**Product**
A remote-controlled, tracked bomb disposal robot with two arms: one grips and carries, the other aims a disruptor.

**Who and why**
Police and army disposal teams. They need to move a suspect device and be ready to fire on it in one trip, with nobody near.

**Goals**
- Lift 30 kg close in. Drive with 15 kg at full reach.
- Reach 500 mm ahead of the tracks, 1.5 m up, and down to the floor in front.
- Grip objects up to 200 mm across with at least 200 N, and turn them without limit.
- Carry two recoilless barrels, 30 mm in diameter, 84 mm apart, 4 kg together. Survive kicks of 1,000 N.
- Walking pace: at least 4 km/h. Stairs to 35° without payload.
- Run for 2 hours.
- Video ahead, behind, at the grip and along the barrels.

**Limits**
- Chassis at most 950 mm long and 650 mm wide; at least 40 mm ground clearance.
- At most 110 kg, so that four people can lift it.
- Takes the teams' mast camera, which has a 26 mm spigot.

**Safety**
- On a stop, a lost link or a flat battery, tracks and arms hold still.
- The firing circuit is separate and dead until armed by key.

**Environment and service**
- Rain, mud, dust, knocks from kerbs and stairs.
- Batteries and fuses can be reached in the field with the arms on.

**Business**
- 50 robots a year.
- A premium product: reliability comes before price, but tooling must suit the volume.
- We have machining, sheet metal, welding and assembly in house. Regular suppliers cover castings, forgings, mouldings, extrusions, composites, printed parts, gears, electronics and surface treatment.

---

**What settles the size**

The hard cases are 30 kg close in, 15 kg far out, and stairs. The first two load the arm and try to tip the robot over its front axle. The third sets the drive. At 50 a year I buy motors, wheels, chains, actuators and worm sets, and make the structure from plate, bar and tube.

**Tracks over tyres**

A toothed track on sprockets cannot slip, but a robot that sheds one is stranded. I run rubber belts over three 240 mm pneumatic tyres a side and drive all six wheels, so without tracks it can still roll home over smooth ground; the skids then clear it by 3 mm at most. The price is a friction drive that mud may weaken. Guides keep the belt on, and acetal skids back its lower run between wheels.

Axles 285.25 mm apart make the tracks 2 × 285.25 + 2 × 138 = 847 mm long. Over the wheel bolts the chassis is 553 mm wide.

Each side has a 40 N m right-angle gearmotor with a spring-applied brake. Three 1:1 chains link it to the wheels. At 107 rpm and a belt radius of about 123 mm the robot does 5.0 km/h. The two sides push with 2 × 40 / 0.123 = 650 N. At 96 kg, the heavier of my two mass estimates, the robot needs 96 × 9.81 × 0.574 = 540 N on 35°. Drag in belts and chains comes on top; for that the motors can briefly give 80 N m each.

**Keeping the axles straight**

At the 80 N m peak a chain pulls 80 / 0.0305 = 2.62 kN, well inboard of the wheel. Each axle runs in a turned cartridge, bolted on from outside. The front axle's one sprocket sits in the inner row. With the middle axle's 24 mm bearing spacing, its inner bearing would carry 2.62 × 76.6 / 24 = 8.4 kN, above the 6.55 kN static rating of a 6204. The front cartridge therefore reaches further in: 52 mm spacing gives 3.9 kN. The rear axle has a third bearing in a 12 mm drive plate, which also stiffens the floor and braces the gearmotor.

**A hull round two batteries**

Two 12 V, 20 Ah lead blocks stacked flat are 154 mm high and set the hull's depth. Lithium would be lighter, but weight low down resists tipping. The tub is 4 mm 5052 sheet with four bends and welded 6 mm ends. A casting would need a pattern and still want machining. The floor lies at 50 mm; the screw heads leave 45 mm.

**Reach without a long boom**

A fixed boom with the wrist at 691 mm puts the fingertips only 350 mm ahead of the tracks. One 300 mm longer always sticks out. An elbow halfway to the load would hold 15 × 9.81 × 0.626 = 92 N m, so it needs another heavy joint in mid-arm. I choose a telescope with 300 mm of stroke, driven by a Tr16x4 screw from the root.

A 32 mm 7075 tube slides in a 45 mm square 6061 boom. A square acetal piston stops it turning. Fully out, piston and nose bush are 113 mm apart, and 15 kg puts 15 × 9.81 × 0.769 / 0.113 = 1.0 kN on the piston. The screw gives 1,690 N and is self-locking.

**Shoulders**

With the forearm straight, 30 kg hangs 951 mm out: 280 N m, plus roughly 60 for the arm itself. A worm drive would need over three times the wrist's torque. Two self-locking 2,500 N actuators on a 97 mm lever give 485 N m with the boom level. The lever shrinks to 53 mm at 87°, but by then the load is only about 0.3 m out, even with the forearm level.

**One wrist drive, used twice**

The load hangs in the crook of the fingers, 260 mm from the wrist: 77 N m, plus about 4 for the forearm. A planetary motor on the axis would hold this by its brake alone. A 14 N m gearmotor with a 24:1 worm gives 14 × 24 × 0.30 = 101 N m even when dry. The worm's 5.4° lead angle and the motor brake hold it. The disruptor's tilt needs far less, but takes the same housing to save a second design.

**A claw that never runs out of turns**

A grip motor in the claw would need a slip ring. Mine stays in the forearm and pulls a bronze rod through the hollow roll spindle, running in step when the claw rolls. Parallel links keep the tips parallel from closed to 250 mm. The 2,100 N pull gives least near closed: 1,050 × 28 / 110 = 267 N a finger, before friction. Links and palm plates are 7075 plate, laser-cut, with pin holes reamed in a jig.

**A head that gives way**

The barrels lie 187 mm from the tilt axis, so a 1,000 N kick makes 187 N m there. The worm wheel sits on a tolerance ring that slips at 100 to 120 N m; its teeth are estimated to bear 123. A magnet on the shaft keeps the home position after a slip. Panning needs nearly 6 N m to hold barrels and clamp sideways. The motor gives 7, and its clutch slips at 12.

**Making it**

Flat parts are laser-cut, and most bearing seats that share a piece are bored in one set-up. The 68 track guides a robot make 3,400 a year, so each is one laser blank with one bend and one thread. Only the tracks need a mould, over a bought fabric carcass.

**Leads, stops and firing**

Leads for wrists and tools loop round the shoulder and run through a cable chain. On the tool arm three of them continue through the hollow tilt shaft. The stop button, on the mast 480 mm above the ground, opens the contactor that feeds drives and firing module; the brakes then close by spring. The firing module has its own receiver, fuse and two-pole key switch.

**Assembly and service**

The welded hull takes axle cartridges, plates, motors and chains, then switchgear and batteries. The deck gets its rails, uprights and electronics on the bench. Booms are built aside and set between the uprights; tracks go over soft tyres, which are then inflated. In the field two latches free the deck. It swings up 45° with arms and mast on, every lead still plugged in, and a stay holds it.

**Check against the brief**

- Chassis: met, 847 × 553 mm, 45 mm clearance.
- Mass: met on the 87 kg estimate. Adding up the pieces gives nearer 96 kg, which leaves 110 − 96 = 14 kg for the changes below; to be weighed with them.
- 30 kg close in: shoulder and wrist torque met, but only in the crook of the fingers, not at the tips. The forearm hangs 50 mm beside the boom; the 15 N m of twist that this puts on the acetal piston is to be tested.
- 15 kg at full reach: shoulder and wrist torque met. It loads the front axle with 15 × 0.636 = 9.5 kg m, and 30 kg close in with 10.1. Tipping while driving is to be tested.
- Reach: met, 650 mm ahead, 1.7 m up, and to the floor: with the boom level the wrist is 333 mm up, and the fingertips are 413 mm from it.
- Grip: width met, 250 mm, and so is the endless roll. The force is not shown: if friction in the crosshead's slots and the pins takes more than a quarter of the 267 N, less than 200 is left. That loss has to be worked out and the grip measured.
- Barrels: bores and spacing met, the kick missed. Ring and teeth have little between them, which is to be tested, and a kick square to the boom puts up to 1,000 × 0.691 + 120 = 811 N m on the shoulder even with the telescope in, more than the actuators' 485. The boom's welded root then comes close to yield, and with the telescope out it would pass it, so shots need the telescope in. The tool arm therefore needs stronger actuators, pins, root, uprights and saddle, with their screws: at 87° each actuator must hold 811 / 0.053 / 2 = 7.7 kN locked, which adds weight, and whether such actuators fit beside the tracks is to be checked. A sideways kick would twist the boom with 1,000 × 0.187 = 187 N m and tear the pins out of the acetal piston, so switches must keep the firing module dead unless the telescope is in and the barrels are not panned far aside. Where these switches sit, how far aside is too far, and how their leads reach the firing circuit have to be worked out.
- Speed: met, 5.0 km/h.
- Stairs: motor force met; the belt's grip on the tyres and the climb itself are to be tested. The 570 mm flat run is shorter than two steps of about 310 mm, so the robot will rock.
- Two hours: to be tested. 480 Wh nominal would allow 240 W on average, but emptied in two hours lead blocks give only about three quarters of that, some 180 W. The mean draw of a typical mission has to be worked out against it.
- Video: met with four cameras. Mast spigot: the slit socket with its clamp is drawn with a 26 mm bore, but its play has yet to be set from the spigot's tolerance.
- Holding still: missed at the claw's roll, met in layout elsewhere by brakes and self-locking drives. The roll has no brake, and an off-centre load may turn it. The stopped grip motor then cannot keep step: half a turn screws the rod 1.25 / 2 = 0.63 mm along its spindle and moves each fingertip, near closed, by 0.63 × 110 / 28 = 2.5 mm, which one way round can let the load drop. The roll motor needs a spring-applied brake, for which the forearm must grow, as only 2 mm are free behind the motor; each 10 mm adds 30 × 9.81 × 0.01 = 3 N m at the wrist. A longer forearm also brings the fingertips to the ground sooner as the boom sinks, so its length, and how low the boom may then go, have to be worked out together.
- Separate firing: met in layout, to be tested.
- Rain, mud, dust, and knocks from kerbs and stairs: to be tested.
- Service: missed. Batteries and fuses lie open with the arms on, but no spring helps to lift the deck, and it can drop on hands before the stay catches. A damper must let it sink only slowly, however the arms stand. Beside the stay it would have a lever of under 1 mm about the hinge with the deck shut, so its place has to be worked out, and so has how hard the deck is to lift.
- Volume: met, with one mould. Price: not costed. Reliability: not shown without an endurance run.

The middle axle's bearing is also a thin spot: 5.3 of 6.55 kN if only its outer chain pulls. The wheel's push on the ground then adds 0.65 × 49 / 24 = 1.3 kN, which makes 6.6, so this axle needs a stronger bearing or the motor a lower current limit. Another thin spot is the hull wall round the front cartridges, which by estimate comes close to yield at the worst load; to be tested.

None of the changes I ask for above is in the model that follows. I will not release it until all of them are.

design.py (build123d, millimetres) builds the pieces and their assembly, and ends with product, the parts list, where each made piece names the folder of its shop programs. Its other words: bodies: what moves as one, the first standing still; joins: how the copies of a body hold; joints: a tree, each at 0 in the pose drawn; stops: copies that meet at the end of a range; loops: pins that close a linkage; couples: gears, screws, belts and cables; followers: pushed along until they touch; rolls: how it runs on the floor; cables: drawn only; order: each copy with the way it comes from, and how far; show: about six seconds of the product at work; along: threaded on before the wire is fixed; slings: cloth or cord fast to two bodies; yearly: how many are made in a year; spec: the ratings, loads, sizes and flows of such a product; drives: what moves each axis; tools: tool points with their payload. Part 1 of 6:

FILE: design.py
"""Tracked bomb disposal robot with a telescoping claw arm and a telescoping disruptor arm."""
import math
from collections import defaultdict, namedtuple
from contextlib import contextmanager

from build123d import *


PX, NX, PY, NY, PZ, NZ = (1, 0, 0), (-1, 0, 0), (0, 1, 0), (0, -1, 0), (0, 0, 1), (0, 0, -1)
BOTH = (-1, 1)
ON_BASE = (Align.CENTER, Align.CENTER, Align.MIN)
LEAD_IN = 0.5
EDGE_BREAK = 0.3  # cut edges of pieces that are too long to tumble are dressed by hand before coating
PITCH = {3: 0.5, 4: 0.7, 5: 0.8, 6: 1, 8: 1.25, 10: 1.5, 12: 1}  # ISO metric; M12 is the fine thread
CLEARANCE = {3: 3.4, 4: 4.5, 5: 5.5, 6: 6.6, 8: 9}  # ISO 273, medium
DOWEL_PRESS = 0.02  # the hole that holds an m6 dowel is reamed so much under size
CLINCH_NUTS = {3: (4.2, 6.3, 1.5), 5: (6.4, 8.7, 2), 6: (8.7, 11, 4)}  # self-clinching: shank, body, height
SUNK_HEAD = 2.24  # ISO 10642 head, in diameters
Bore = namedtuple("Bore", "kind d at along depth blind pitch", defaults=[None])
MOTOR_SHAFT_D, MOTOR_KEY = 8, (2, 5)  # DIN 6885 key: width, floor of the hub's keyway from the axis
Motor = namedtuple("Motor", "d length cans pilot screws shaft key shaft_d keyway", defaults=[MOTOR_SHAFT_D, MOTOR_KEY])


def bores(kind, d, points, along, depth, blind=False):
    """Holes from their mouths inward: "clear", "sunk" or "tap" for a screw of size d, "drill" or "ream" of diameter d."""
    return [Bore(kind, d, tuple(p), along, depth, blind) for p in points]


def pitch_of(hole):
    return hole.pitch or PITCH[hole.d]


def downward(kind, d, points, top, depth=None):
    """Holes down from the face at z = top: through to z = 0, or blind if a depth is given."""
    return bores(kind, d, [(x, y, top) for x, y in points], NZ, depth or top, bool(depth))


def flanks(kind, d, points, width, depth, blind=True):
    """The same holes in both flanks of a piece that is centred on z = 0."""
    return [b for s in (1, -1) for b in bores(kind, d, [(x, y, s * width / 2) for x, y in points], (0, 0, -s), depth, blind)]


def polar(radius, degrees):
    return radius * math.cos(math.radians(degrees)), radius * math.sin(math.radians(degrees))


def circle_of(count, diameter, start=0):
    return [polar(diameter / 2, start + k * 360 / count) for k in range(count)]


def corners(x, y, centre=(0, 0)):
    return [(centre[0] + i * x, centre[1] + j * y) for i in BOTH for j in BOTH]


def mirrored(half):
    """An outline from its half on the +y side."""
    return half + [(p[0], -p[1], *p[2:]) for p in reversed(half) if p[1]]


BOOM_ANGLE, WRIST_ANGLE, TILT_ANGLE, PAN_ANGLE = {"claw": 40, "tool": 39.5}, -56, -95, 18
PLUG_TURN, KNOB_TURNS, TOP_CLAMP_TURN = {"claw": -130, "tool": -110}, (80, -10), 40
EXTENSION = {"claw": 148, "tool": 100}
BOOM_RANGE, WRIST_RANGE, TILT_RANGE, PAN_RANGE, STROKE = (-3, 87), (-90, 170), (-210, -13), (-45, 190), 300  # hung under the wrist and panned about, the barrels lie level 94 above the floor

# ---- Tracks and wheels
CHAIN_PITCH, CHAIN_ROLLER, CHAIN_INNER, CHAIN_WIDE, CHAIN_HIGH = 12.7, 8.51, 7.75, 15, 11.8  # ISO 606 08B-1
SPROCKET_TEETH, SPROCKET_T, SPROCKET_OD, SPROCKET_HUB, SPROCKET_L = 15, 7.2, 66, 45, 28
SPROCKET_SET_Z = -19
SPROCKET_HOLES = bores("tap", 6, [(0, SPROCKET_HUB / 2, SPROCKET_SET_Z)], NY, 13)
DOUBLE_L = 31  # double sprocket for two single chains
DOUBLE_HOLES = bores("tap", 6, [(0, SPROCKET_HUB / 2, -DOUBLE_L / 2)], NY, 13)
SPROCKET_R = CHAIN_PITCH / 2 / math.sin(math.pi / SPROCKET_TEETH)
CHAIN_SLACK = 0.5  # the axles stand so much closer than a taut chain would hold them
WHEELBASE, MOTOR_CENTRES = (pitches * CHAIN_PITCH - CHAIN_SLACK for pitches in (22.5, 12.5))
AXLES = {"rear": -WHEELBASE, "middle": 0, "front": WHEELBASE}
TYRE_R, TYRE_W, RIM_R, RIM_W, TREAD_BLOCKS = 120, 74, 52, 52, 36
SIDEWALL_RIBS, SIDEWALL_RIB_R = [(70, 33.5), (90, 35.9)], 1.3  # rings moulded on both sidewalls: radius, distance from the middle
TRACK_Y, TRACK_W, BELT_T = 230, 76, 6
TYRE_SWELL = 2  # at 2 bar a free tyre is so much larger than the belt, which it tensions
CARCASS, CARCASS_HOLE = (2.5, 4), 11  # fabric plies, from the belt's inside; the rubber strikes through a hole at each cleat and guide
CLEATS, CLEAT_H, CLEAT_BASE, CLEAT_TOP, CLEAT_TAPER = 34, 12, 27, 15, 3
BELT_RIBS, RIB_GROOVE, RIB_DEPTH = 4 * CLEATS, 4, 1
BELT_LENGTH = 4 * WHEELBASE + 2 * math.pi * TYRE_R
AXLE_Z = TYRE_R + BELT_T + CLEAT_H
GUIDE_FIRST, GUIDE_SCREW_Y = -16, 29
GUIDE_T, GUIDE_R, GUIDE_FOOT_W, GUIDE_FINGER_W, GUIDE_NECK = 4, 5, 22, 15, 14
GUIDE_PATH = [(22, -GUIDE_T / 2), (41, -GUIDE_T / 2), (41, -48)]
GUIDE_RELIEF = [(GUIDE_FOOT_W / 2, -GUIDE_NECK), (GUIDE_FINGER_W / 2, -GUIDE_NECK - 4), (GUIDE_FINGER_W / 2, GUIDE_PATH[-1][1] + 3), (GUIDE_FINGER_W / 2 - 3, GUIDE_PATH[-1][1]), (GUIDE_FOOT_W / 2, GUIDE_PATH[-1][1])]
GUIDE_SLOT, GUIDE_SLOT_Z = (22, 5), -32
GUIDE_LUG = (5, 14, 3)  # moulded on both sides of a guide's foot, which cannot swivel between them
GUIDE_BUSH_D, GUIDE_BUSH_L, GUIDE_WASHER_D, GUIDE_BUSH_TOP = 8, BELT_T - 0.8, 16, BELT_T + 0.5  # the screw draws the bush up on the guide, and its flange squeezes the belt
GUIDE_BUSH_HOLES = downward("sunk", 4, [(0, 0)], GUIDE_BUSH_TOP)
GUIDE_HOLES = bores("tap", 4, [(0, GUIDE_SCREW_Y, 0)], NZ, GUIDE_T)

# ---- Hull
HULL_REAR, HULL_FRONT, HULL_HALF, HULL_BOTTOM, HULL_TOP = -368, 330, 150, 50, 216
HULL_T, HULL_R, HULL_OPENING, END_T = 4, 5, 120, 6
HULL_LENGTH, HULL_MID, FLOOR = HULL_FRONT - HULL_REAR, (HULL_FRONT + HULL_REAR) / 2, HULL_BOTTOM + HULL_T
WALL_Y, FLANGE_Z, FLOOR_Z = HULL_HALF - HULL_T / 2, HULL_TOP - HULL_T / 2, HULL_BOTTOM + HULL_T / 2
TUB_PATH = [(-HULL_OPENING, FLANGE_Z), (-WALL_Y, FLANGE_Z), (-WALL_Y, FLOOR_Z), (WALL_Y, FLOOR_Z), (WALL_Y, FLANGE_Z), (HULL_OPENING, FLANGE_Z)]
GASKET_T, GASKET_SQUEEZE, DECK_T = 2, 0.4, 5
DECK_SEAL, REST_H = (10, 5), 3.5  # foam, width and thickness; the deck squeezes it until it lies on the heads of M5 hexagon bolts
DECK_Z = HULL_TOP + REST_H
DECK_TOP, DECK_HALF = DECK_Z + DECK_T, 146
DECK_RESTS = [(x, s * 136) for x in (-330, -47, -7, 150, 312) for s in BOTH]

# ---- Axle cartridge, along z from the robot's middle plane
BEARINGS = {"6204": (20, 47, 14), "6203": (17, 40, 12), "7000": (10, 26, 8), "7003": (17, 35, 10), "6804": (20, 32, 7), "71804": (20, 32, 7),
            "51102": (15, 28, 9), "HK0808": (8, 12, 8), "RB3010": (30, 55, 10)}  # bore, outside, width
AXLE_D, AXLE_SLIP, AXLE_IN, AXLE_OUT, AXLE_COLLAR = 20, 19.96, 76, 265.5, (26, 164, 174)
AXLE_BEARINGS, AXLE_KEYS, AXLE_KEY = (150, 174), (94, 122, 234), (6, 6, 25, 3.5)  # DIN 6885: width, height, length, depth in the shaft
SPACER_D, SPACER_L, SPROCKET_FACES, HUB_SPAN = 25, 14, (136, 108), (202, 266)
CLIP_FACE, WHEEL_WASHER = SPROCKET_FACES[1] - SPROCKET_L, (10.5, 25, 4)  # DIN 7349
REAR_CLIP_FACE = SPROCKET_FACES[0] - DOUBLE_L
FRONT_AXLE_BEARINGS = (SPROCKET_FACES[1] + SPACER_L, AXLE_BEARINGS[1])  # the front cartridge reaches further in, so that a bearing lies beside its sprocket
MOTOR_FACE = REAR_CLIP_FACE + SPROCKET_T
HOUSING_SPIGOT, HOUSING_FLANGE, HOUSING_D, HOUSING_FLANGE_T, HOUSING_END, SEAL = 56, 86, 56, 8, 198, (25, 40, 7)
HOUSING_SCREWS = circle_of(4, 71, 45)
HOUSING_HOLES = bores("clear", 6, [(x, y, HULL_HALF + HOUSING_FLANGE_T) for x, y in HOUSING_SCREWS], NZ, HOUSING_FLANGE_T)
AXLE_HOLES = bores("tap", 10, [(0, 0, AXLE_OUT)], NZ, 21, True)
DRIVE_X, DRIVE_Y, DRIVE_BOX, DRIVE_CAN, DRIVE_CAN_Z = AXLES["rear"] + MOTOR_CENTRES, 38, (92, 72, 118), (74, 140), 45
DRIVE_FEET, DRIVE_BOSS = corners(33, 22), (50, 9.5)  # the boss round the output shaft: diameter, length
# The drive plate (x forward, y up) ribs the floor, struts the gearmotor's boss against the rear axle and carries that axle's inboard bearing
# At 80 N m the chain pulls 2620 N and its centres close by 0.5; the 6203 has 2.5 kN of the 4.75 that it bears, and a 6204 3.2 of 6.55.
DRIVE_PLATE_T, DRIVE_PLATE_X, DRIVE_PLATE_TOP = BEARINGS["6203"][2], (-318, DRIVE_X + 41), AXLE_Z + 30
DRIVE_PLATE_Y = AXLE_IN + DRIVE_PLATE_T / 2
DRIVE_PLATE_OUTLINE = [(DRIVE_PLATE_X[0], FLOOR), (DRIVE_PLATE_X[1], FLOOR), (DRIVE_PLATE_X[1], AXLE_Z), (-205, AXLE_Z, 30), (-270, DRIVE_PLATE_TOP, 30), (DRIVE_PLATE_X[0], DRIVE_PLATE_TOP, 30)]
DRIVE_PLATE_WINDOWS = [[(-298, 74, 8), (-212, 74, 8), (-212, 120, 8), (-248, 120, 8), (-266, 102, 8), (-298, 102, 8)], [(-198, 74, 8), (-106, 74, 8), (-106, 98, 8), (-152, 98, 8), (-174, 120, 8), (-198, 120, 8)]]
DRIVE_PLATE_SCREWS = [sum(DRIVE_PLATE_X) / 2 + 52 * k for k in range(-2, 3)]
MOTOR_CAP_GAP, MOTOR_CAP_EAR, MOTOR_CAP_SCREW_X = 0.5, 18, 33  # the gap lets the cap squeeze the boss
MOTOR_CAP_OUTLINE = [(y, x, *radius) for x, y, *radius in mirrored([(MOTOR_CAP_GAP, 41), (MOTOR_CAP_EAR, 41, 2), (MOTOR_CAP_EAR, 27), (32, 13, 20)])]
AXLE_SEAT = bores("ream", BEARINGS["6203"][1], [(AXLES["rear"], AXLE_Z, DRIVE_PLATE_T)], NZ, DRIVE_PLATE_T) + bores("ream", BEARINGS["6203"][1], [(AXLES["rear"], AXLE_Z, 0)], PZ, DRIVE_PLATE_T)
BOSS_SEAT, MOTOR_CAP_SEAT = (downward("drill", DRIVE_BOSS[0], [at], DRIVE_PLATE_T) for at in ((DRIVE_X, AXLE_Z), (0, 0)))
DRIVE_PLATE_HOLES = (bores("tap", 6, [(x, FLOOR, DRIVE_PLATE_T / 2) for x in DRIVE_PLATE_SCREWS], PY, 14, True)
                     + bores("tap", 6, [(DRIVE_X + s * MOTOR_CAP_SCREW_X, AXLE_Z, DRIVE_PLATE_T / 2) for s in BOTH], NY, 14, True))
MOTOR_CAP_HOLES = bores("clear", 6, [(s * MOTOR_CAP_SCREW_X, MOTOR_CAP_EAR, DRIVE_PLATE_T / 2) for s in BOTH], NY, MOTOR_CAP_EAR)
TENSIONER, TENSIONER_ARC = (70, 16, AXLE_Z - SPROCKET_R - CHAIN_HIGH / 2 - FLOOR), 60  # under each chain, drawn fully down
TENSIONERS = [(x, s * (face - SPROCKET_T / 2)) for x, face in zip((-WHEELBASE / 2, WHEELBASE / 2, DRIVE_X - MOTOR_CENTRES / 2), (*SPROCKET_FACES, MOTOR_FACE)) for s in BOTH]
TENSIONER_HOLES = bores("tap", 5, [(s * 25, 0, 0) for s in BOTH], PZ, 10, True)

# ---- Skids: x outward from the hull wall, y up
SKID_X, SKID_W, SKID_RIB, SKID_WALL, SKID_BASE, SKID_TOP, SKID_REACH = WHEELBASE / 2, 28, 6, 6, 80, 126, 100  # the guides pass 14 under the bracket and 7 beside the shoe
SKID_FILLET = 5.5
SKID_OUTLINE = [(0, SKID_BASE), (SKID_REACH, SKID_BASE), (SKID_REACH, SKID_BASE + SKID_WALL + 3), (SKID_WALL + 3, SKID_TOP), (0, SKID_TOP)]
SKID_SCREWS, SHOE_SCREWS, SHOE_W = corners(9, 9, (SKID_BASE + 28, 0)), [(72, -9), (88, 9)], 30
SKID_WALL_HOLES = bores("clear", 5, [(SKID_WALL, y, z) for y, z in SKID_SCREWS], NX, SKID_WALL)
SKID_SHOE_HOLES = bores("clear", 5, [(x, SKID_BASE + SKID_WALL, z) for x, z in SHOE_SCREWS], NY, SKID_WALL)
SHOE_OUTLINE = [(-38, 19, 6), (38, 19, 6), (38, 31, 4), (18, SKID_BASE, 2), (-18, SKID_BASE, 2), (-38, 31, 4)]
SHOE_HOLES = bores("tap", 5, [(-z, SKID_BASE, x + HULL_HALF - TRACK_Y) for x, z in SHOE_SCREWS], NY, 16, True)

# ---- Inside the hull
BATTERY, BATTERY_X, SHEET_T, SHEET_R = (167, 181, 77), 148, 2, 2  # 12 V 20 Ah block, on its side
BATTERY_TRAY_L, TRAY_H, STRAP_W, STRAP_T, STRAP_R = 176, 116, 100, 4, 4  # tray and strap cross; the blocks lift out of them, and a pad under the deck holds them down
BATTERY_PLAY, BATTERY_LINER, BATTERY_PAD = 1.4, (STRAP_W, 60, 2), (130, 40, 8)  # blocks stray by 2 mm; the foam takes that up
TRAY_HALF, STRAP_HALF = (BATTERY[1] + SHEET_T) / 2 + BATTERY_PLAY, (BATTERY[0] + STRAP_T) / 2 + BATTERY_PLAY
BATTERY_TRAY_PATH = [(-TRAY_HALF, TRAY_H), (-TRAY_HALF, SHEET_T / 2), (TRAY_HALF, SHEET_T / 2), (TRAY_HALF, TRAY_H)]
BATTERY_STRAP_PATH = [(-STRAP_HALF, TRAY_H - SHEET_T), (-STRAP_HALF, STRAP_T / 2), (STRAP_HALF, STRAP_T / 2), (STRAP_HALF, TRAY_H - SHEET_T)]
STRAP_SCREWS = corners(60, 35)
BATTERY_TRAY_HOLES = downward("clear", 4, STRAP_SCREWS, SHEET_T)
BATTERY_STRAP_HOLES = downward("sunk", 4, [(y, x) for x, y in STRAP_SCREWS], STRAP_T)
POST_D, POST_L, POSTS = 12, 40, corners(84, 66, (-230, 0))  # the electronics tray hangs under the deck and rises with it
SHELF_SPAN, SHELF_HALF, SHELF_T = (-322, -64), 88, 4
BOARD, BOARD_SCREWS, BOARDS, STANDOFF_H = (150, 80, 1.6), corners(70, 35) + [(-31, 35), (31, 35), (-20, -35)], [(-232, -42), (-232, 42)], 8
HEADERS = {"wrist": (-23, 16), "tool": (0, 16), "camera": (20, 16), "right actuator": (-20, 32), "telescope": (0, 32), "left actuator": (20, 32), "supply": (0, -30), "link": (58, -21)}
HEADER_TOP = BOARD[2] + 10
MODULE_FLANGE, MODULE_EAR = 2, 10
SWITCHGEAR_X, RADIO_X = -46, -98
MODULES = {"Drive amplifier": ((76, 110, 28), (18, 0)), "Converter": ((50, 44, 20), (RADIO_X, 56)), "Radio controller": ((64, 80, 24), (RADIO_X, -36)),
           "Contactor": ((44, 44, 56), (SWITCHGEAR_X, 0)), "Main fuse": ((26, 50, 26), (SWITCHGEAR_X, 68)), "Branch fuses": ((30, 50, 26), (SWITCHGEAR_X, -68)),
           "Firing module": ((70, 100, 16), (10, 0))}  # size, place
MODULE_SCREWS = {name: [(at[0], at[1] + s * (size[1] + MODULE_EAR) / 2) for s in BOTH] for name, (size, at) in MODULES.items()}
FLOOR_MODULES, SHELF_MODULES = ("Drive amplifier", "Contactor", "Main fuse", "Branch fuses"), ("Converter", "Radio controller")
POST_HOLES = flanks("tap", 5, [(0, 0)], POST_L, 12)
SHELF_POST_HOLES = bores("clear", 5, [(x, y, 0) for x, y in POSTS], PZ, SHELF_T)
SHELF_HOLES = (SHELF_POST_HOLES + downward("tap", 3, [(x - s * i, y - s * j) for s, (x, y) in zip(BOTH, BOARDS) for i, j in BOARD_SCREWS], SHELF_T)
               + downward("tap", 4, [at for name in SHELF_MODULES for at in MODULE_SCREWS[name]], SHELF_T))
BOARD_HOLES = downward("drill", 3.2, BOARD_SCREWS, BOARD[2])
TUB_MOTOR_HOLES = {s: bores("clear", 8, [(DRIVE_X + x, s * DRIVE_Y + y, HULL_BOTTOM) for x, y in DRIVE_FEET], PZ, HULL_T) for s in BOTH}
TUB_PLATE_HOLES = {s: bores("clear", 6, [(x, s * DRIVE_PLATE_Y, HULL_BOTTOM) for x in DRIVE_PLATE_SCREWS], PZ, HULL_T) for s in BOTH}
TUB_REST_HOLES = bores("tap", 5, [(x, y, HULL_TOP) for x, y in DECK_RESTS], NZ, HULL_T)
TUB_TENSIONER_HOLES = bores("clear", 5, [(x + hole.at[0], y, HULL_BOTTOM) for x, y in TENSIONERS for hole in TENSIONER_HOLES], PZ, HULL_T)
LOOM_CLIP_Y, FLOOR_CLIP_X, DECK_CLIP_X = 105.5, (-300, -135), -276  # the clips keep the leads down, away from the chains, and leave them a bow at the hinge
FLOOR_CLIPS, DECK_CLIPS = ([(x, s * LOOM_CLIP_Y) for x in places for s in BOTH] for places in (FLOOR_CLIP_X, [DECK_CLIP_X]))
TUB_NUTS = {5: [b for s in BOTH for b in bores("drill", CLINCH_NUTS[5][0], [(k * SKID_X + x, s * (HULL_HALF - HULL_T), z) for k in BOTH for z, x in SKID_SCREWS], (0, s, 0), HULL_T)],
            6: [b for s in BOTH for b in bores("drill", CLINCH_NUTS[6][0], [(a + x, s * (HULL_HALF - HULL_T), AXLE_Z + z) for a in AXLES.values() for x, z in HOUSING_SCREWS], (0, s, 0), HULL_T)]}
TUB_HOLES = ([hole for s in BOTH for hole in TUB_MOTOR_HOLES[s] + TUB_PLATE_HOLES[s]] + TUB_REST_HOLES + TUB_TENSIONER_HOLES + TUB_NUTS[5] + TUB_NUTS[6]
             + bores("tap", 4, [(BATTERY_X + x, y, FLOOR) for x, y in STRAP_SCREWS], NZ, HULL_T)
             + bores("tap", 4, [(x, y, FLOOR) for name in FLOOR_MODULES for x, y in MODULE_SCREWS[name]], NZ, HULL_T)
             + bores("tap", 3, [(x, y, FLOOR) for x, y in FLOOR_CLIPS], NZ, HULL_T))

# ---- End plates (x up, y across, z outward), handle, and the deck's hinges, stay and latches
CAMERA_D, CAMERA_L, FRONT_CAMERA_Z = 25, 54, 190
HANDLE_Z, HANDLE_T, HANDLE_DEPTH, HANDLE_SCREWS, FRONT_EYE_Y, REAR_EYES = 154, 12, 27, (-112, -62, 62, 112), 100, [(180, -98), (180, 98)]
HANDLE_OUTLINE = mirrored([(43, 42, 12), (HANDLE_DEPTH, 54, 6), (HANDLE_DEPTH, 137, 6), (0, 137)])
HANDLE_WINDOW = mirrored([(36, 36, 9), (7, 36, 4)])
HANDLE_EYE_HOLES = bores("tap", 6, [(HANDLE_DEPTH, s * FRONT_EYE_Y, HANDLE_T / 2) for s in BOTH], NX, 14, True)
HANDLE_HOLES = HANDLE_EYE_HOLES + bores("tap", 6, [(0, y, HANDLE_T / 2) for y in HANDLE_SCREWS], PX, 13, True)
ARM_Y, RAIL = 112, 30  # 30 series profile, slot 8
RAIL_Z, RAIL_TOP = DECK_TOP + RAIL / 2, DECK_TOP + RAIL
HINGE_REACH, HINGE_R, DECK_RANGE = 10, 9, (0, 45)  # the axis lies so far behind the hull's top edge; outlines about it, x forward and y up
HINGE_X, HINGE_Z, LUG_T, FORK_W, FORK_GAP, HINGE_PIN = HULL_REAR - HINGE_REACH, HULL_TOP, 12, 28, 12.4, (8, 20, 6, 8)  # shoulder screw: diameter, length, thread, its length
FORK_BACK = 4
LUG_NOSE = [tuple(Vector(p).rotate(Axis.Z, DECK_RANGE[1]))[:2] for p in ((1, 9.5), (FORK_BACK, 14.5), (FORK_BACK, 19))]  # the fork's back meets it, so that the deck cannot fall over backward
LUG_OUTLINE = [(HINGE_REACH, -19), (HINGE_REACH, 0), (4, HINGE_R, 6), *LUG_NOSE, (-18, 9, 5), (-HINGE_R, -7, 8)]
LUG_HOLES = downward("ream", HINGE_PIN[0] + 0.03, [(0, 0)], LUG_T)
FORK_OUTLINE = [(HINGE_REACH, 38), (FORK_BACK, 38, 2), (FORK_BACK, HINGE_R, 5.2), (-HINGE_R, HINGE_R, 7.5), (-HINGE_R, -HINGE_R, 8.5), (8.5, -HINGE_R, 8.5), (HINGE_REACH, HINGE_R)]
FORK_RAIL_HOLES = bores("sunk", 8, [(FORK_BACK, RAIL_Z - HINGE_Z, 0)], PX, HINGE_REACH - FORK_BACK)
FORK_PIN_HOLES = bores("ream", HINGE_PIN[0] + 0.03, [(0, 0, FORK_W / 2)], NZ, (FORK_W - FORK_GAP) / 2) + bores("tap", HINGE_PIN[2], [(0, 0, -FORK_W / 2)], PZ, (FORK_W - FORK_GAP) / 2)
STAY_Y, STAY_SECTION, STAY_BAR, STAY_PIN = -104, (14, 9.6), (8, 6), (6, 10, 5, 8)
STAY_BRACKET, STAY_STAND, STAY_FRONT_Z, STAY_DECK_X = (12, 44, 24), 17, 187, -52  # the pin stands so far off the bracket's sole
STAY_BRACKET_Y = STAY_Y + (STAY_PIN[1] + STAY_BRACKET[1]) / 2
STAY_SCREWS = [(0, s * 11) for s in BOTH]
STAY_PIN_HOLES = bores("tap", STAY_PIN[2], [(0, -STAY_BRACKET[1] / 2, STAY_STAND)], PY, 10, True)
STAY_BRACKET_HOLES = STAY_PIN_HOLES + bores("tap", 5, [(x, y, 0) for x, y in STAY_SCREWS], PZ, 9, True)
STAY_FOOT, STAY_HEAD = Vector(HULL_FRONT - END_T - STAY_STAND, STAY_Y, STAY_FRONT_Z), Vector(STAY_DECK_X, STAY_Y, DECK_Z - STAY_STAND)
STAY_SHUT, STAY_OPEN = (((STAY_HEAD - Vector(HINGE_X, 0, HINGE_Z)).rotate(Axis.Y, -lift) + Vector(HINGE_X, 0, HINGE_Z) - STAY_FOOT).length for lift in DECK_RANGE)
LATCH_Z, LATCH_PIVOT, BAIL_PIVOT, LATCH_HOOK, BAIL_D, LATCH_SCREWS, KEEPER_T = 205, (0, 10.5), (-7, 8), 21, 3, [(-39, -7), (-39, 7)], 6  # x up from the lever's pivot, z outward
LATCH_SWING, BAIL_SWING = 110, 150
END_OUTLINE = mirrored([(HULL_TOP, HULL_OPENING), (HULL_TOP - HULL_T, HULL_OPENING), (HULL_TOP - HULL_T, HULL_HALF - HULL_T, HULL_R + 1), (FLOOR, HULL_HALF - HULL_T, HULL_R + 1)])
FRONT_HANDLE_HOLES = bores("clear", 6, [(HANDLE_Z, y, 0) for y in HANDLE_SCREWS], PZ, END_T)
FRONT_STAY_HOLES = downward("clear", 5, [(STAY_FRONT_Z, -STAY_BRACKET_Y - y) for _, y in STAY_SCREWS], END_T)
FRONT_HOLES = (FRONT_HANDLE_HOLES + FRONT_STAY_HOLES + downward("drill", CAMERA_D + 0.3, [(FRONT_CAMERA_Z, 0)], END_T)
               + downward("tap", 4, [(LATCH_Z + x, s * ARM_Y + y) for s in BOTH for x, y in LATCH_SCREWS], END_T))
REAR_EYE_HOLES = downward("clear", 6, REAR_EYES, END_T)
CHARGE_AT, VENT_AT, SWITCH_AT, ARMING_AT = (158, 0), (200, 0), (92, 118), (156, -44)  # charging socket, battery vent, key switch and arming switch
SWITCH_D, SWITCH_DEPTH, SWITCH_NOTCH = 22, 45, (12.95, 3.2)  # IEC 60947-5-1 panel hole
REAR_HOLES = REAR_EYE_HOLES + downward("tap", 12, [CHARGE_AT, VENT_AT], END_T)
LATCH_HOLES, KEEPER_HOLES = downward("clear", 4, LATCH_SCREWS, 2), downward("sunk", 8, [(RAIL_Z - LATCH_Z, 0)], KEEPER_T)

# ---- Rails, deck box and mast
RAIL_SLOT, RAIL_CORE, RAIL_LIP = mirrored([(16, 4.1), (12.8, 4.1), (12.8, 8.25), (10, 8.25), (6, 4.25)]), 6.8, 2.2
RAIL_HOLES = bores("tap", 8, [(HULL_FRONT, 0, 0)], NX, 16) + bores("tap", 8, [(HULL_REAR, 0, 0)], PX, 16)
RAIL_SCREWS, REST_X = (-355, -338, -290, -175, -60, -10, 150, 300), 294
BUMPER_D, SIDE_BUMPER_D, BUMPER_H, BUMPER_SEAT = 32, 22, 14, 5
BOX, BOX_X, BOX_WALL, BOX_FLOOR, LID_T = (117, 188, 26), 211, 8, 5, 2
LID_SCREWS = [(i * (BOX[0] - BOX_WALL) / 2, j * (BOX[1] - BOX_WALL - 2) / 2) for i in BOTH for j in (-1, 0, 1)]
STUB_AT, BOX_LEADS, BOX_STRAP, BOX_STRAP_SCREWS = (-34, 55), (-14, 32), (186, 18, 3), (40, 83)
SLIM_SOCKET, SLIM_PITCH, SLIM_PLUG = (8, 10), 1, (10, 34)  # IEC 61076-2-104, M8: thread and depth of the socket; diameter and reach of its plug
BOX_SOCKET_HOLES = [Bore("tap", SLIM_SOCKET[0], (-BOX[0] / 2, y, RAIL / 2), PX, BOX_WALL, False, SLIM_PITCH) for y in BOX_LEADS]
BOX_HOLES = (BOX_SOCKET_HOLES + downward("tap", 3, LID_SCREWS, BOX[2], 8) + downward("tap", 4, MODULE_SCREWS["Firing module"], BOX_FLOOR)
             + [b for s in BOTH for b in bores("tap", 4, [(k * BOX_STRAP_SCREWS[0], s * BOX[1] / 2, RAIL / 2) for k in BOTH], (0, -s, 0), BOX_WALL)])
LID_SCREW_HOLES, LID_GASKET_HOLES = (downward("clear", 3, LID_SCREWS, t) for t in (LID_T, GASKET_T))
LID_HOLES = LID_SCREW_HOLES + downward("clear", 4, [STUB_AT], LID_T)
STUB_ROD, STUB_BASE, STUB_STUD, STUB_COLLAR = (9, 50), (14, 7), (4, 7), (16, 11)
STRAP_BOX_HOLES, STRAP_RAIL_HOLES = (downward(kind, d, [(s * x, 0) for s in BOTH], BOX_STRAP[2]) for kind, d, x in zip(("sunk", "clear"), (4, 6), BOX_STRAP_SCREWS))
ENTRY_X, ENTRY, ENTRY_CUTOUT, ENTRY_SCREWS = -218, (106, 84, 6), (86, 64), corners(48, 37)
SIGNAL_WAYS, SIGNAL_LEADS, ARM_CABLE_D, ENTRY_SEAM = [(33, y) for y in (-26, -10, 10, 26)] + [(21, 10)], (3, 3, 3, 4, 4), 5, 0.4
DECK_PATCH, DECK_PATCH_AT = (78, 52, 2), (50, -34)
ARM_WAYS = [(BOARDS[0][0] + s * x - ENTRY_X, s * (BOARDS[0][1] + y)) for s in BOTH for x, y in HEADERS.values() if y > 0]
ENTRY_HOLES, ENTRY_GASKET_HOLES = (downward("clear", 4, ENTRY_SCREWS, t) for t in (ENTRY[2], GASKET_T))
MAST_X, MAST_TOP, MAST_JOINT, MAST_D, MAST_UPPER_D, MAST_WALL, MAST_UPPER_L = -310, 678, 514, 35, 30, 2, 330
MAST_SLIT = (3, 60)  # lets the top clamp close the socket on a camera's spigot
MAST_FOOT_D, MAST_FOOT_T, MAST_SPIGOT_L, MAST_CROSS_Z, MAST_SCREWS = 62, 10, 40, 22, circle_of(4, 48, 45)
MAST_L = round(MAST_JOINT - DECK_TOP - MAST_FOOT_T)
MAST_SPIGOT_D = MAST_D - 2 * MAST_WALL - 0.2
MAST_FOOT_HOLES = (downward("tap", 5, MAST_SCREWS, MAST_FOOT_T)
                   + [b for s in BOTH for b in bores("tap", 5, [(s * MAST_SPIGOT_D / 2, 0, MAST_FOOT_T + MAST_CROSS_Z)], (-s, 0, 0), 10, True)])
MAST_HOLES = [b for s in BOTH for b in bores("clear", 5, [(s * MAST_D / 2, 0, MAST_CROSS_Z)], (-s, 0, 0), MAST_WALL + 1)]
COLLAR_H, COLLAR_WALL, COLLAR_LUG, COLLAR_LUG_W, SLIT = 40, 3, 13, 18, 2
CAMERA_BOX, CAMERA_SCREWS = (58, 42, 34), [(-24, -16), (24, 16)]
CAMERA_BOX_SCREW_HOLES = downward("clear", 4, CAMERA_SCREWS, CAMERA_BOX[2])
CAMERA_SET_HOLES = bores("tap", 4, [(0, 0, CAMERA_BOX[2])], NZ, (CAMERA_BOX[2] - CAMERA_D) / 2 + 1)
BRACKET_T, BRACKET_HALF, AERIAL_STUD = 10, 23, (12, 22)
STUB_AERIAL, STUB_BRACKET_Z, STUB_BRACKET_TURN, STUB_REACH = (29, 62), 452, 28, 58
STOP_D, STOP_NECK, STOP_REACH, STOP_TURN = 16, 34, 72, -54  # the stop button faces up, on a second arm behind the stub aerial
STOP_AT, MAST_SOCKET_AT = polar(-STOP_REACH, STOP_TURN), (-345, 30)  # the mast camera plugs in at the mast's foot
WHIP_AERIAL, REAR_BRACKET_Z, WHIP_AT, REAR_CAMERA_AT = (24, 190), 368, (0, -47), (0, 52)


def pinch_holes(radius, heights):
    """Clearance in one lug of a slit collar and thread in the other."""
    x, lug = radius + COLLAR_LUG / 2, (COLLAR_LUG_W - SLIT) / 2
    return (bores("clear", 4, [(x, -COLLAR_LUG_W / 2, z) for z in heights], PY, lug)
            + bores("tap", 4, [(x, COLLAR_LUG_W / 2, z) for z in heights], NY, lug))


MAST_CLAMP_HOLES = pinch_holes(MAST_D / 2 + COLLAR_WALL, (COLLAR_H / 4, 3 * COLLAR_H / 4))
TOP_CLAMP_HOLES = pinch_holes(MAST_UPPER_D / 2 + COLLAR_WALL, (COLLAR_H / 4, 3 * COLLAR_H / 4))
BRACKET_PINCH_HOLES = pinch_holes(BRACKET_HALF, (BRACKET_T / 2,))
AERIAL_BRACKET_HOLES = BRACKET_PINCH_HOLES + downward("tap", 12, [(-STUB_REACH, 0)], BRACKET_T) + downward("drill", STOP_D + 0.25, [STOP_AT], BRACKET_T)
CAMERA_BRACKET_HOLES = (BRACKET_PINCH_HOLES + downward("tap", 12, [WHIP_AT], BRACKET_T)
                        + downward("tap", 4, [(REAR_CAMERA_AT[0] - y, REAR_CAMERA_AT[1] + x) for x, y in CAMERA_SCREWS], BRACKET_T))
DECK_POST_HOLES, DECK_STAY_HOLES = (downward("clear", 5, points, DECK_T) for points in (POSTS, [(STAY_DECK_X, STAY_BRACKET_Y + y) for _, y in STAY_SCREWS]))
DECK_RAIL_HOLES = {s: bores("clear", 6, [(x, s * ARM_Y, 0) for x in RAIL_SCREWS], PZ, DECK_T) for s in BOTH}
DECK_MAST_HOLES = bores("clear", 5, [(MAST_X + x, y, 0) for x, y in MAST_SCREWS], PZ, DECK_T)

# ---- Shoulder: origin on the pivot, x forward, y up, z to the robot's right
SHOULDER_X, SHOULDER_Z = -330, 325
BOOM, BOOM_WALL, BOOM_SPAN, PLATE_T = 45, 3, (48, 500), 4
ROOT_W = BOOM + 2 * PLATE_T
SHOULDER_BUSH = (20, 26, 15, 32, 3)  # ISO 2795 bore, outside, length, flange, flange thickness
UPRIGHT_GAP, UPRIGHT_T, UPRIGHT_HALF, PIN_RECESS = ROOT_W + 2 * SHOULDER_BUSH[4] + 0.4, 8, 18.5, 3
UPRIGHT_FOOT_T, UPRIGHT_DROP = (UPRIGHT_GAP - RAIL) / 2 + UPRIGHT_T, SHOULDER_Z - RAIL_Z
PIN_D, PIN_L, PIN_SCREWS = SHOULDER_BUSH[0] - 0.04, UPRIGHT_GAP + 2 * PIN_RECESS, circle_of(3, 12, 90)
UPRIGHT_PIN_HOLES = bores("clear", 4, [(x, y, 0) for x, y in PIN_SCREWS], PZ, UPRIGHT_T - PIN_RECESS)
UPRIGHT_FOOT_HALF, UPRIGHT_SOLE, UPRIGHT_RAIL_PITCH, SOLE_SCREW_X, SOLE_SCREW_OUT = 36, DECK_TOP - SHOULDER_Z, 28, 19, 7
UPRIGHT_FLANK = [(UPRIGHT_FOOT_HALF, UPRIGHT_SOLE), (UPRIGHT_FOOT_HALF, UPRIGHT_SOLE + 22, 6), (UPRIGHT_HALF, UPRIGHT_SOLE + 32, 10), (UPRIGHT_HALF, 0)]
UPRIGHT_FOOT_HOLES = bores("clear", 6, [(k * UPRIGHT_RAIL_PITCH, -UPRIGHT_DROP, 0) for k in (-1, 0, 1)], PZ, UPRIGHT_FOOT_T)
UPRIGHT_SOLE_HOLES = bores("tap", 6, [(s * SOLE_SCREW_X, UPRIGHT_SOLE, UPRIGHT_FOOT_T - SOLE_SCREW_OUT) for s in BOTH], PY, 13, True)  # they take the actuators' 270 N m
PIN_HOLES = flanks("tap", 4, PIN_SCREWS, PIN_L, 9)
LEVER, LEVER_PIN_D, SADDLE_W, EYE_W, EYE_PIN = (80, 65), 16, 70, 19.6, (10, 20)  # journal for an actuator's eye: diameter, length
ACTUATOR_Z = (SADDLE_W + EYE_PIN[1]) / 2
SMALL_GROOVE, EYE_PIN_END, FOOT_PIN_SEAT = (9.6, 1.1), 23.5, 15  # DIN 471 for a 10 mm shaft
FOOT_X, FOOT_DROP, SADDLE_T, SADDLE_LEG, SADDLE_SCREW_Y = -27, 2, 13, RAIL, RAIL / 2 + SOLE_SCREW_OUT
SADDLE_OUTLINE = mirrored([(44, RAIL / 2 - 1, 4), (12, RAIL / 2 - 1, 6.5), (12, SADDLE_W / 2, 2), (-12, SADDLE_W / 2, 2), (-12, RAIL / 2 - 1, 6.5), (-28, RAIL / 2 - 1, 4)])
SADDLE_RAIL_HOLES = downward("clear", 6, [(-18, 0), (14, 0), (34, 0)], SADDLE_T)
SADDLE_PIN_HOLES = [Bore("ream", EYE_PIN[0], (0, s * SADDLE_W / 2, -FOOT_DROP), (0, -s, 0), FOOT_PIN_SEAT + 0.2, True) for s in BOTH]
SADDLE_HOLES = SADDLE_RAIL_HOLES + SADDLE_PIN_HOLES + bores("tap", 6, [(0, s * SADDLE_SCREW_Y, -SADDLE_LEG) for s in BOTH], PZ, 13, True)
DECK_SOLE_HOLES = bores("sunk", 6, [(x, s * ARM_Y + k * SADDLE_SCREW_Y, 0) for x in (SHOULDER_X - SOLE_SCREW_X, SHOULDER_X + SOLE_SCREW_X, FOOT_X) for s in BOTH for k in BOTH], PZ, DECK_T)
DECK_HOLES = (DECK_POST_HOLES + DECK_STAY_HOLES + DECK_RAIL_HOLES[-1] + DECK_RAIL_HOLES[1] + DECK_MAST_HOLES + DECK_SOLE_HOLES
              + downward("tap", 4, [(ENTRY_X + x, y) for x, y in ENTRY_SCREWS], DECK_T) + downward("tap", 12, [MAST_SOCKET_AT], DECK_T) + downward("tap", 3, DECK_CLIPS, DECK_T))
ACTUATOR_BODY, ACTUATOR_W, ACTUATOR_OFFSET = (21, 112), 39, 33  # along the rod from the foot pin
ACTUATOR_LENGTHS = (255, 405)  # pin to pin, in and out
ACTUATOR_NECK, ACTUATOR_CAP, ACTUATOR_TUBE_D, ACTUATOR_COLLAR_D, ACTUATOR_ROD_D = 127, (223, 242), 30, 34, 20

# ---- Boom: x along it from the pivot
ROOT_OUTLINE = [(-22, -20, 12), (8, -66, 6), (50, -66, 6), (104, -BOOM / 2 + 5, 4), (104, BOOM / 2, 4), (93, 80, 12), (68, 80, 12), (36, 30, 10), (-22, 24, 12)]
WEB_FOOT, WEB_LEAN, WEB_L = (98, BOOM / 2), 9, 50
GEAR_X, GEAR_W, GEAR_BOSS, PINION_TEETH, SCREW_GEAR_TEETH = 21, 8, 1, 40, 42  # module 1
TELESCOPE_MOTOR_Y, BEARING_PLATE_X = -(PINION_TEETH + SCREW_GEAR_TEETH) / 2, GEAR_X + GEAR_W + GEAR_BOSS
BEARING_PLATE_T, BEARING_PLATE_SPAN = BOOM_SPAN[0] - BEARING_PLATE_X, (-66, 27)
ROOT_SCREWS, PIVOT_SCREWS, REAR_BUMPER_AT = [(37, y) for y in (18, -18, -32, -59)], [(6, -46), (-12, -18)], (4, 67)
BUMPER_WAY, BUMPER_EDGE = polar(1, 50), polar(13, -40)
PIVOT_OUTLINE = [(-22, -20, 12), (8, -66, 6), (BEARING_PLATE_X, -66), (BEARING_PLATE_X, -63), (16, -63, 6.2), (16, 23.5, 6.2), (BEARING_PLATE_X, 23.5), (BEARING_PLATE_X, 28), (14, 30, 8),
                 (REAR_BUMPER_AT[0] + BUMPER_EDGE[0], REAR_BUMPER_AT[1] + BUMPER_EDGE[1]), (REAR_BUMPER_AT[0] - BUMPER_EDGE[0], REAR_BUMPER_AT[1] - BUMPER_EDGE[1]), (-13, 66, 4), (-22, 16, 12)]
PIVOT_BUMPER_HOLES = bores("tap", 6, [(*REAR_BUMPER_AT, 0)], (-BUMPER_WAY[0], -BUMPER_WAY[1], 0), 10, True)
PIVOT_HOLES = PIVOT_BUMPER_HOLES + flanks("tap", 4, PIVOT_SCREWS, BOOM, 10) + bores("ream", SHOULDER_BUSH[1], [(0, 0, BOOM / 2)], NZ, BOOM)
ROOT_HOLES = downward("clear", 4, ROOT_SCREWS + PIVOT_SCREWS, PLATE_T) + downward("ream", SHOULDER_BUSH[1], [(0, 0)], PLATE_T) + downward("ream", LEVER_PIN_D, [LEVER], PLATE_T)
# Behind each gearhead lie cans (diameter, length), from the rear
TELESCOPE_MOTOR = Motor(36, 125, [(35, 72)], 20, circle_of(4, 30), 28, 9)
WRIST_MOTOR = Motor(42, 100, [(35, 16), (40, 30)], 25, circle_of(4, 35), 36, 22, 10, (3, 6.4))  # brake, flat brushless motor with its driver, and three stages
ROLL_MOTOR = Motor(32, 76, [(31, 44)], 16, circle_of(4, 26, 20), 26, 23)
GRIP_MOTOR = Motor(32, 125, [(30, 78)], 12, circle_of(4, 21, 45), 82, 0)  # encoder and motor, two stages and the thrust bearing
SCREW_D, SCREW_LEAD, SCREW_END, SCREW_JOURNAL, SCREW_KEY = 16, 4, 395, 10, (3, 6.4)  # DIN 103 Tr16x4
LOCK_NUT, LOCK_NUT_PITCH, SCREW_BEARING_X = (18, 4), 0.75, BOOM_SPAN[0] - 2 * BEARINGS["7000"][2]  # DIN 981 KM0 clamps gear and inner rings on the screw's shoulder
TELESCOPE_MOTOR_HOLES = bores("sunk", 3, [(BEARING_PLATE_X, TELESCOPE_MOTOR_Y + y, z) for y, z in TELESCOPE_MOTOR.screws], PX, BEARING_PLATE_T)
RETAINER, RETAINER_T, RETAINER_SCREWS, THRUST_RELIEF = 36, 3, corners(13, 13), 21
RETAINER_HOLES = downward("sunk", 3, RETAINER_SCREWS, RETAINER_T)
BEARING_PLATE_HOLES = (TELESCOPE_MOTOR_HOLES + flanks("tap", 4, ROOT_SCREWS, BOOM, 7.5) + bores("tap", 3, [(BOOM_SPAN[0], y, z) for y, z in RETAINER_SCREWS], NX, 6, True)
                       + bores("ream", TELESCOPE_MOTOR.pilot, [(BOOM_SPAN[0], TELESCOPE_MOTOR_Y, 0)], NX, BEARING_PLATE_T))
INNER_D, INNER_WALL, INNER_L, INNER_HOME = 32, 5.5, 595, BOOM_SPAN[0] + RETAINER_T
LEAD_NUT_D = 22
SLIDE_BLOCK, PISTON_L, NOSE_L, NOSE_FLANGE = BOOM - 2 * BOOM_WALL - 0.3, 36, 40, 5
STOP_SLEEVE_D, STOP_SLEEVE_L = 36, BOOM_SPAN[1] - NOSE_L - STROKE - INNER_HOME - PISTON_L
PISTON_PIN, RADIALS = (5, 10), (PY, NY, PZ, NZ)

PISTON_HOLES = [Bore("drill", PISTON_PIN[0], (PISTON_L / 2, -y * SLIDE_BLOCK / 2, -z * SLIDE_BLOCK / 2), (0, y, z), 5, False) for _, y, z in RADIALS]
NOSE_SCREWS, CHAIN_ANCHOR_X, BOOM_CLIP_X, BOOM_CLIP_Z = [(480, 15), (491, 15), (491, -15)], 412, 425, -5
NOSE_HOLES = [Bore("tap", 3, (x, y, SLIDE_BLOCK / 2 * s), (0, 0, -s), 7.8, True) for x, y in NOSE_SCREWS for s in BOTH]
BOOM_NOSE_HOLES = flanks("clear", 3, NOSE_SCREWS, BOOM, BOOM_WALL, False)
BOOM_HOLES = BOOM_NOSE_HOLES + bores("tap", 3, [(CHAIN_ANCHOR_X, BOOM / 2, 0)], NY, BOOM_WALL) + bores("tap", 3, [(BOOM_CLIP_X, -BOOM / 2, BOOM_CLIP_Z)], PY, BOOM_WALL)
CARRIER_H, CARRIER_W, CARRIER_LINK, CARRIER_TAB = 15, {"claw": 24, "tool": 30}, 18, 2
CARRIERS = {"claw": (67, 312, 0), "tool": (36, 282, 94)}  # cable chains: radius and place of the loop, length of the towing arm

# ---- Wrist drive: origin on the wrist axis, x along the boom
WRIST_Y, WRIST_W, WRIST_TOP, WRIST_REAR = 8, 44, 67, -159
TUBE_BLOCK_SPAN, TUBE_BLOCK_H, TUBE_SCREWS = (-104, -45), 38, [(-92, -WRIST_Y), (-59, -WRIST_Y)]
WRIST_HOME = INNER_HOME + INNER_L - TUBE_BLOCK_SPAN[1]
INNER_HOLES = ([Bore("ream", PISTON_PIN[0] - DOWEL_PRESS, (PISTON_L / 2, -y * INNER_D / 2, -z * INNER_D / 2), (0, y, z), INNER_WALL + 1, False) for _, y, z in RADIALS]
               + flanks("tap", 6, [(INNER_L + x - TUBE_BLOCK_SPAN[1], 0) for x, _ in TUBE_SCREWS], INNER_D, INNER_WALL + 1, False))
NUT_SEAT_HOLES = bores("ream", LEAD_NUT_D, [(0, 0, 0)], PX, PISTON_L, True)
HOLLOW_DOWEL = (6.3, 8, 8)  # round the tube screws, to carry the wrist's moment without slip
TUBE_SLEEVE_HOLES = flanks("ream", HOLLOW_DOWEL[1] - DOWEL_PRESS, TUBE_SCREWS, WRIST_W, 7, False)
TUBE_BLOCK_HOLES = [hole._replace(depth=WRIST_W) for hole in TUBE_SLEEVE_HOLES if hole.along == NZ] + bores("ream", INNER_D + 0.05, [(TUBE_BLOCK_SPAN[0], -WRIST_Y, 0)], PX, TUBE_BLOCK_SPAN[1] - TUBE_BLOCK_SPAN[0])
# DIN 3976 worm set. By DIN 3996, 98 N m give 590 MPa on the flanks and 40 MPa of shear at the roots; its bronze bears 660 and 128.
WORM_MODULE, WORM_D, WORM_HALF, WORM_NECK, WHEEL_TEETH, WHEEL_W, WHEEL_OD, WORM_BACKLASH = 2.5, 26.5, 20, 20, 24, 20, 66.5, 0.1
WHEEL_R, WORM_LEAD, WORM_DEDENDUM = WORM_MODULE * WHEEL_TEETH / 2, round(math.pi * WORM_MODULE, 3), 1.2 * WORM_MODULE
WORM_Y, WORM_HELIX, WORM_SOCKET = WHEEL_R + WORM_D / 2, math.degrees(math.atan(WORM_MODULE / WORM_D)), 23
CASE_SPAN, CASE_TOP, MOTOR_PLATE_T, CAP_T = (-43, 37), WRIST_TOP - SHEET_T, 12, 5
MOTOR_SPIGOT, SPIGOT_GAP, WORM_SHIM = 2, 12, (25, BEARINGS["7003"][1], 0.5)  # the motor plate is piloted in the bearings' bore; a DIN 988 shim sets the pair
WORM_SPAN = (CASE_SPAN[0] + MOTOR_SPIGOT, CASE_SPAN[1] - WORM_SHIM[2])
WRIST_SHAFT_D, WRIST_SHAFT_L, WRIST_SHAFT_BORE, WRIST_KEY = 35, 60, 14, (10, 8, 25, 5)  # DIN 6885
TILT_SHAFT_BORE, SHAFT_SLEEVE_BORE = 16, 13  # with the slit sleeve drawn out, a 10 mm plug passes beside two leads
SLIP_RING, SLIP_RING_Z = (37, 20, 0.4), -5  # tolerance ring in the tilt wheel: groove, width, strip. It slips at 100 to 120 N m, and the teeth bear 123
CASE_ROOM, CASE_DOWEL, CASE_DOWEL_AT, CASE_DOWEL_SEAT = 68, (5, 12), (-4, 58), 8.4  # the bushes' flanges are piloted in the wheel's room, and a dowel clocks each cheek
WRIST_BUSH, WHEEL_HUB = (WRIST_SHAFT_D + 0.1, 39, 9, CASE_ROOM - 0.04, 2), (46, WRIST_W - 4.2)
DRAG_RING = (WRIST_BUSH[1], 4.5)  # O-rings between cheeks and head plates keep the head from falling through the gear's play
HOME_AT, HOME_SWITCH, HOME_PITCH, HOME_MAGNET = (-19.5, 16, 15), (5, 30), 0.5, (5, 2)  # a Hall switch in the case sees a magnet in the wheel's hub
HUB_SCREWS, HUB_DOWELS = circle_of(4, 25, 45), {"forearm": circle_of(4, 25), "head": circle_of(2, 25)}
HUB_DOWEL_D, HUB_DOWEL_SEAT, HUB_DOWEL_L = 6, {"forearm": 12, "head": 11}, {"forearm": 24, "head": 16}  # they carry the torque
WRIST_SHAFT_HOLES, TILT_SHAFT_HOLES = (
    flanks("tap", 5, HUB_SCREWS, WRIST_SHAFT_L, 12) + bores("drill", bore, [(0, 0, WRIST_SHAFT_L / 2)], NZ, WRIST_SHAFT_L)
    + [Bore("ream", HUB_DOWEL_D - DOWEL_PRESS, (x, y, s * WRIST_SHAFT_L / 2), (0, 0, -s), HUB_DOWEL_SEAT[body] + 1, True) for s in ends for x, y in HUB_DOWELS[body]]
    for body, bore, ends in (("forearm", WRIST_SHAFT_BORE, [-1]), ("head", TILT_SHAFT_BORE, BOTH)))
CASE_OUTLINE = [(CASE_SPAN[0], -29), (-12, -37, 20), (12, -37, 20), (CASE_SPAN[1], -28, 6), (CASE_SPAN[1], CASE_TOP), (CASE_SPAN[0], CASE_TOP)]
CASE_SCREWS, CAP_SCREWS, THRUST_SCREWS = [(30, -23), (-36, -20), (-38, 7), (12, 61)], corners(16, 16, (WORM_Y, 0)), corners(17.5, 17.5, (WORM_Y, 0))
MOTOR_PLATE_X, MOTOR_PLATE_LOW = CASE_SPAN[0] - MOTOR_PLATE_T, 2 * WORM_Y - CASE_TOP
MOTOR_PLATE_SCREWS, COVER_SCREWS, SOCKET_AT, CARRIER_SCREW_X = [(-49, 32), (-49, 54)], [(-22, -17), (-22, 17)], (-147, 44), -148
COVER_BUMPER, COVER_BUMPER_X = (20, 10, 3), -128  # diameter, height, screw
CASE_DOWEL_HOLES = flanks("ream", CASE_DOWEL[0] - DOWEL_PRESS, [CASE_DOWEL_AT], WRIST_W, CASE_DOWEL_SEAT + 0.1)
CASE_HOLES = (CASE_DOWEL_HOLES + flanks("tap", 4, CASE_SCREWS, WRIST_W, 10) + bores("tap", 4, [(CASE_SPAN[1], y, z) for y, z in CAP_SCREWS], NX, 9, True)
              + bores("tap", 4, [(x, CASE_TOP, z) for x, z in COVER_SCREWS], NY, 7.5, True)
              + bores("tap", 4, [(CASE_SPAN[0], y, z) for y, z in THRUST_SCREWS], PX, 9, True) + [Bore("tap", HOME_SWITCH[0], (CASE_SPAN[0], *HOME_AT[1:]), PX, 15, False, HOME_PITCH)]
              + bores("ream", BEARINGS["7003"][1], [(CASE_SPAN[1], WORM_Y, 0)], NX, CASE_SPAN[1] - CASE_SPAN[0]))
CAP_HOLES = bores("sunk", 4, [(CASE_SPAN[1] + CAP_T, y, z) for y, z in CAP_SCREWS], NX, CAP_T)
WRIST_MOTOR_HOLES = bores("sunk", 3, [(CASE_SPAN[0], WORM_Y + y, z) for y, z in WRIST_MOTOR.screws], NX, MOTOR_PLATE_T)
THRUST_HOLES = bores("clear", 4, [(MOTOR_PLATE_X, y, z) for y, z in THRUST_SCREWS], PX, MOTOR_PLATE_T)
MOTOR_PLATE_HOLES = (WRIST_MOTOR_HOLES + THRUST_HOLES + flanks("tap", 4, MOTOR_PLATE_SCREWS, WRIST_W, 9.5)
                     + bores("ream", WRIST_MOTOR.pilot, [(WORM_SPAN[0], WORM_Y, 0)], NX, MOTOR_PLATE_T + MOTOR_SPIGOT))
CHEEK_OUTLINE = [(TUBE_BLOCK_SPAN[0], -27, 3), (-50, -28, 30), (-12, -37, 20), (12, -37, 20), (CASE_SPAN[1] + CAP_T, -27, 10), (CASE_SPAN[1] + CAP_T, WRIST_TOP, 4),
                 (WRIST_REAR, WRIST_TOP, 4), (WRIST_REAR, 20, 4), (TUBE_BLOCK_SPAN[0], 20, 5)]
CHEEK_HOLES = (downward("ream", HOLLOW_DOWEL[1] + 0.03, TUBE_SCREWS, PLATE_T) + downward("clear", 4, MOTOR_PLATE_SCREWS + CASE_SCREWS, PLATE_T)
               + downward("tap", 12, [SOCKET_AT], PLATE_T) + downward("ream", WRIST_BUSH[1], [(0, 0)], PLATE_T) + downward("ream", CASE_DOWEL[0] + 0.03, [CASE_DOWEL_AT], PLATE_T))
COVER_W = WRIST_W - 0.4
COVER_PATH = [(CASE_SPAN[1] + 2, WRIST_TOP - SHEET_T / 2), (WRIST_REAR + SHEET_T / 2, WRIST_TOP - SHEET_T / 2), (WRIST_REAR + SHEET_T / 2, 21), (WRIST_REAR + 38, 21)]
COVER_SCREW_HOLES = bores("clear", 4, [(z, x, WRIST_TOP) for x, z in COVER_SCREWS], NZ, SHEET_T)
COVER_HOLES = COVER_SCREW_HOLES + bores("drill", CLINCH_NUTS[3][0], [(0, x, WRIST_TOP) for x in (CARRIER_SCREW_X, COVER_BUMPER_X)], NZ, SHEET_T)

# ---- Forearm: origin on the wrist axis, in the tube's middle plane
FOREARM_SPAN, FOREARM_H, FOREARM_W, FOREARM_WALL, FOREARM_MID = (-32, 162), 80, 40, 2, -9
CORE_FIT, CORE_ROOM = 0.05, 0.4  # the blocks inside the tube lie close to its top and sides; the room under them takes up the scatter of its height
CORE_H, CORE_W = FOREARM_H - 2 * FOREARM_WALL - CORE_FIT - CORE_ROOM, FOREARM_W - 2 * (FOREARM_WALL + CORE_FIT)  # screws clamp the width, which is milled to suit the measured bore
CORE_MID = FOREARM_MID + (CORE_ROOM - CORE_FIT) / 2
ROLL_Y, ROLL_MOTOR_Y, ROLL_TEETH, ROLL_PINION_TEETH, ROLL_GEAR_X, ROLL_GEAR_W, ROLL_KEY = -29, 10, 33, 17, 132, 12, (3, 3, 16, 1.8)  # module 1, all case-hardened
IDLER_REACH, MOTOR_REACH = (ROLL_TEETH + ROLL_PINION_TEETH) / 2, ROLL_MOTOR_Y - ROLL_Y  # an idler of the pinion's size lies between the two
IDLER_SWING = math.degrees(math.acos((IDLER_REACH ** 2 + MOTOR_REACH ** 2 - ROLL_PINION_TEETH ** 2) / (2 * IDLER_REACH * MOTOR_REACH)))
IDLER_AT = (ROLL_Y + polar(IDLER_REACH, IDLER_SWING)[0], polar(IDLER_REACH, IDLER_SWING)[1])
HUB_BLOCK_END, CRADLE_SPAN, BULKHEAD_SPAN, ROLL_BLOCK_X, END_COVER_T = 20, (60, 72), (98, 120), ROLL_GEAR_X + ROLL_GEAR_W + 1, 3
ROLL_BEARINGS, BEARING_FLOAT, BEARING_LIP_D, SPINDLE_SHOULDER_D = (113, 155), 0.3, 29, 23.5  # one in the bulkhead, one in the roll block
GRIP_THRUST_X, NEEDLE = ROLL_BEARINGS[0] - BEARINGS["51102"][2], BEARINGS["HK0808"]  # the grip's pull comes back from the spindle's end into the bulkhead
CLAW_X, CLAW_CAMERA_AT, FOREARM_SOCKET_X = FOREARM_SPAN[1] + END_COVER_T, (126, 8), 127
CRADLE_SCREWS = [(66, -11), (66, -43.5)]
CLAW_CAMERA_SCREWS = [(CLAW_CAMERA_AT[0] + x, CLAW_CAMERA_AT[1] - y) for x, y in CAMERA_SCREWS]
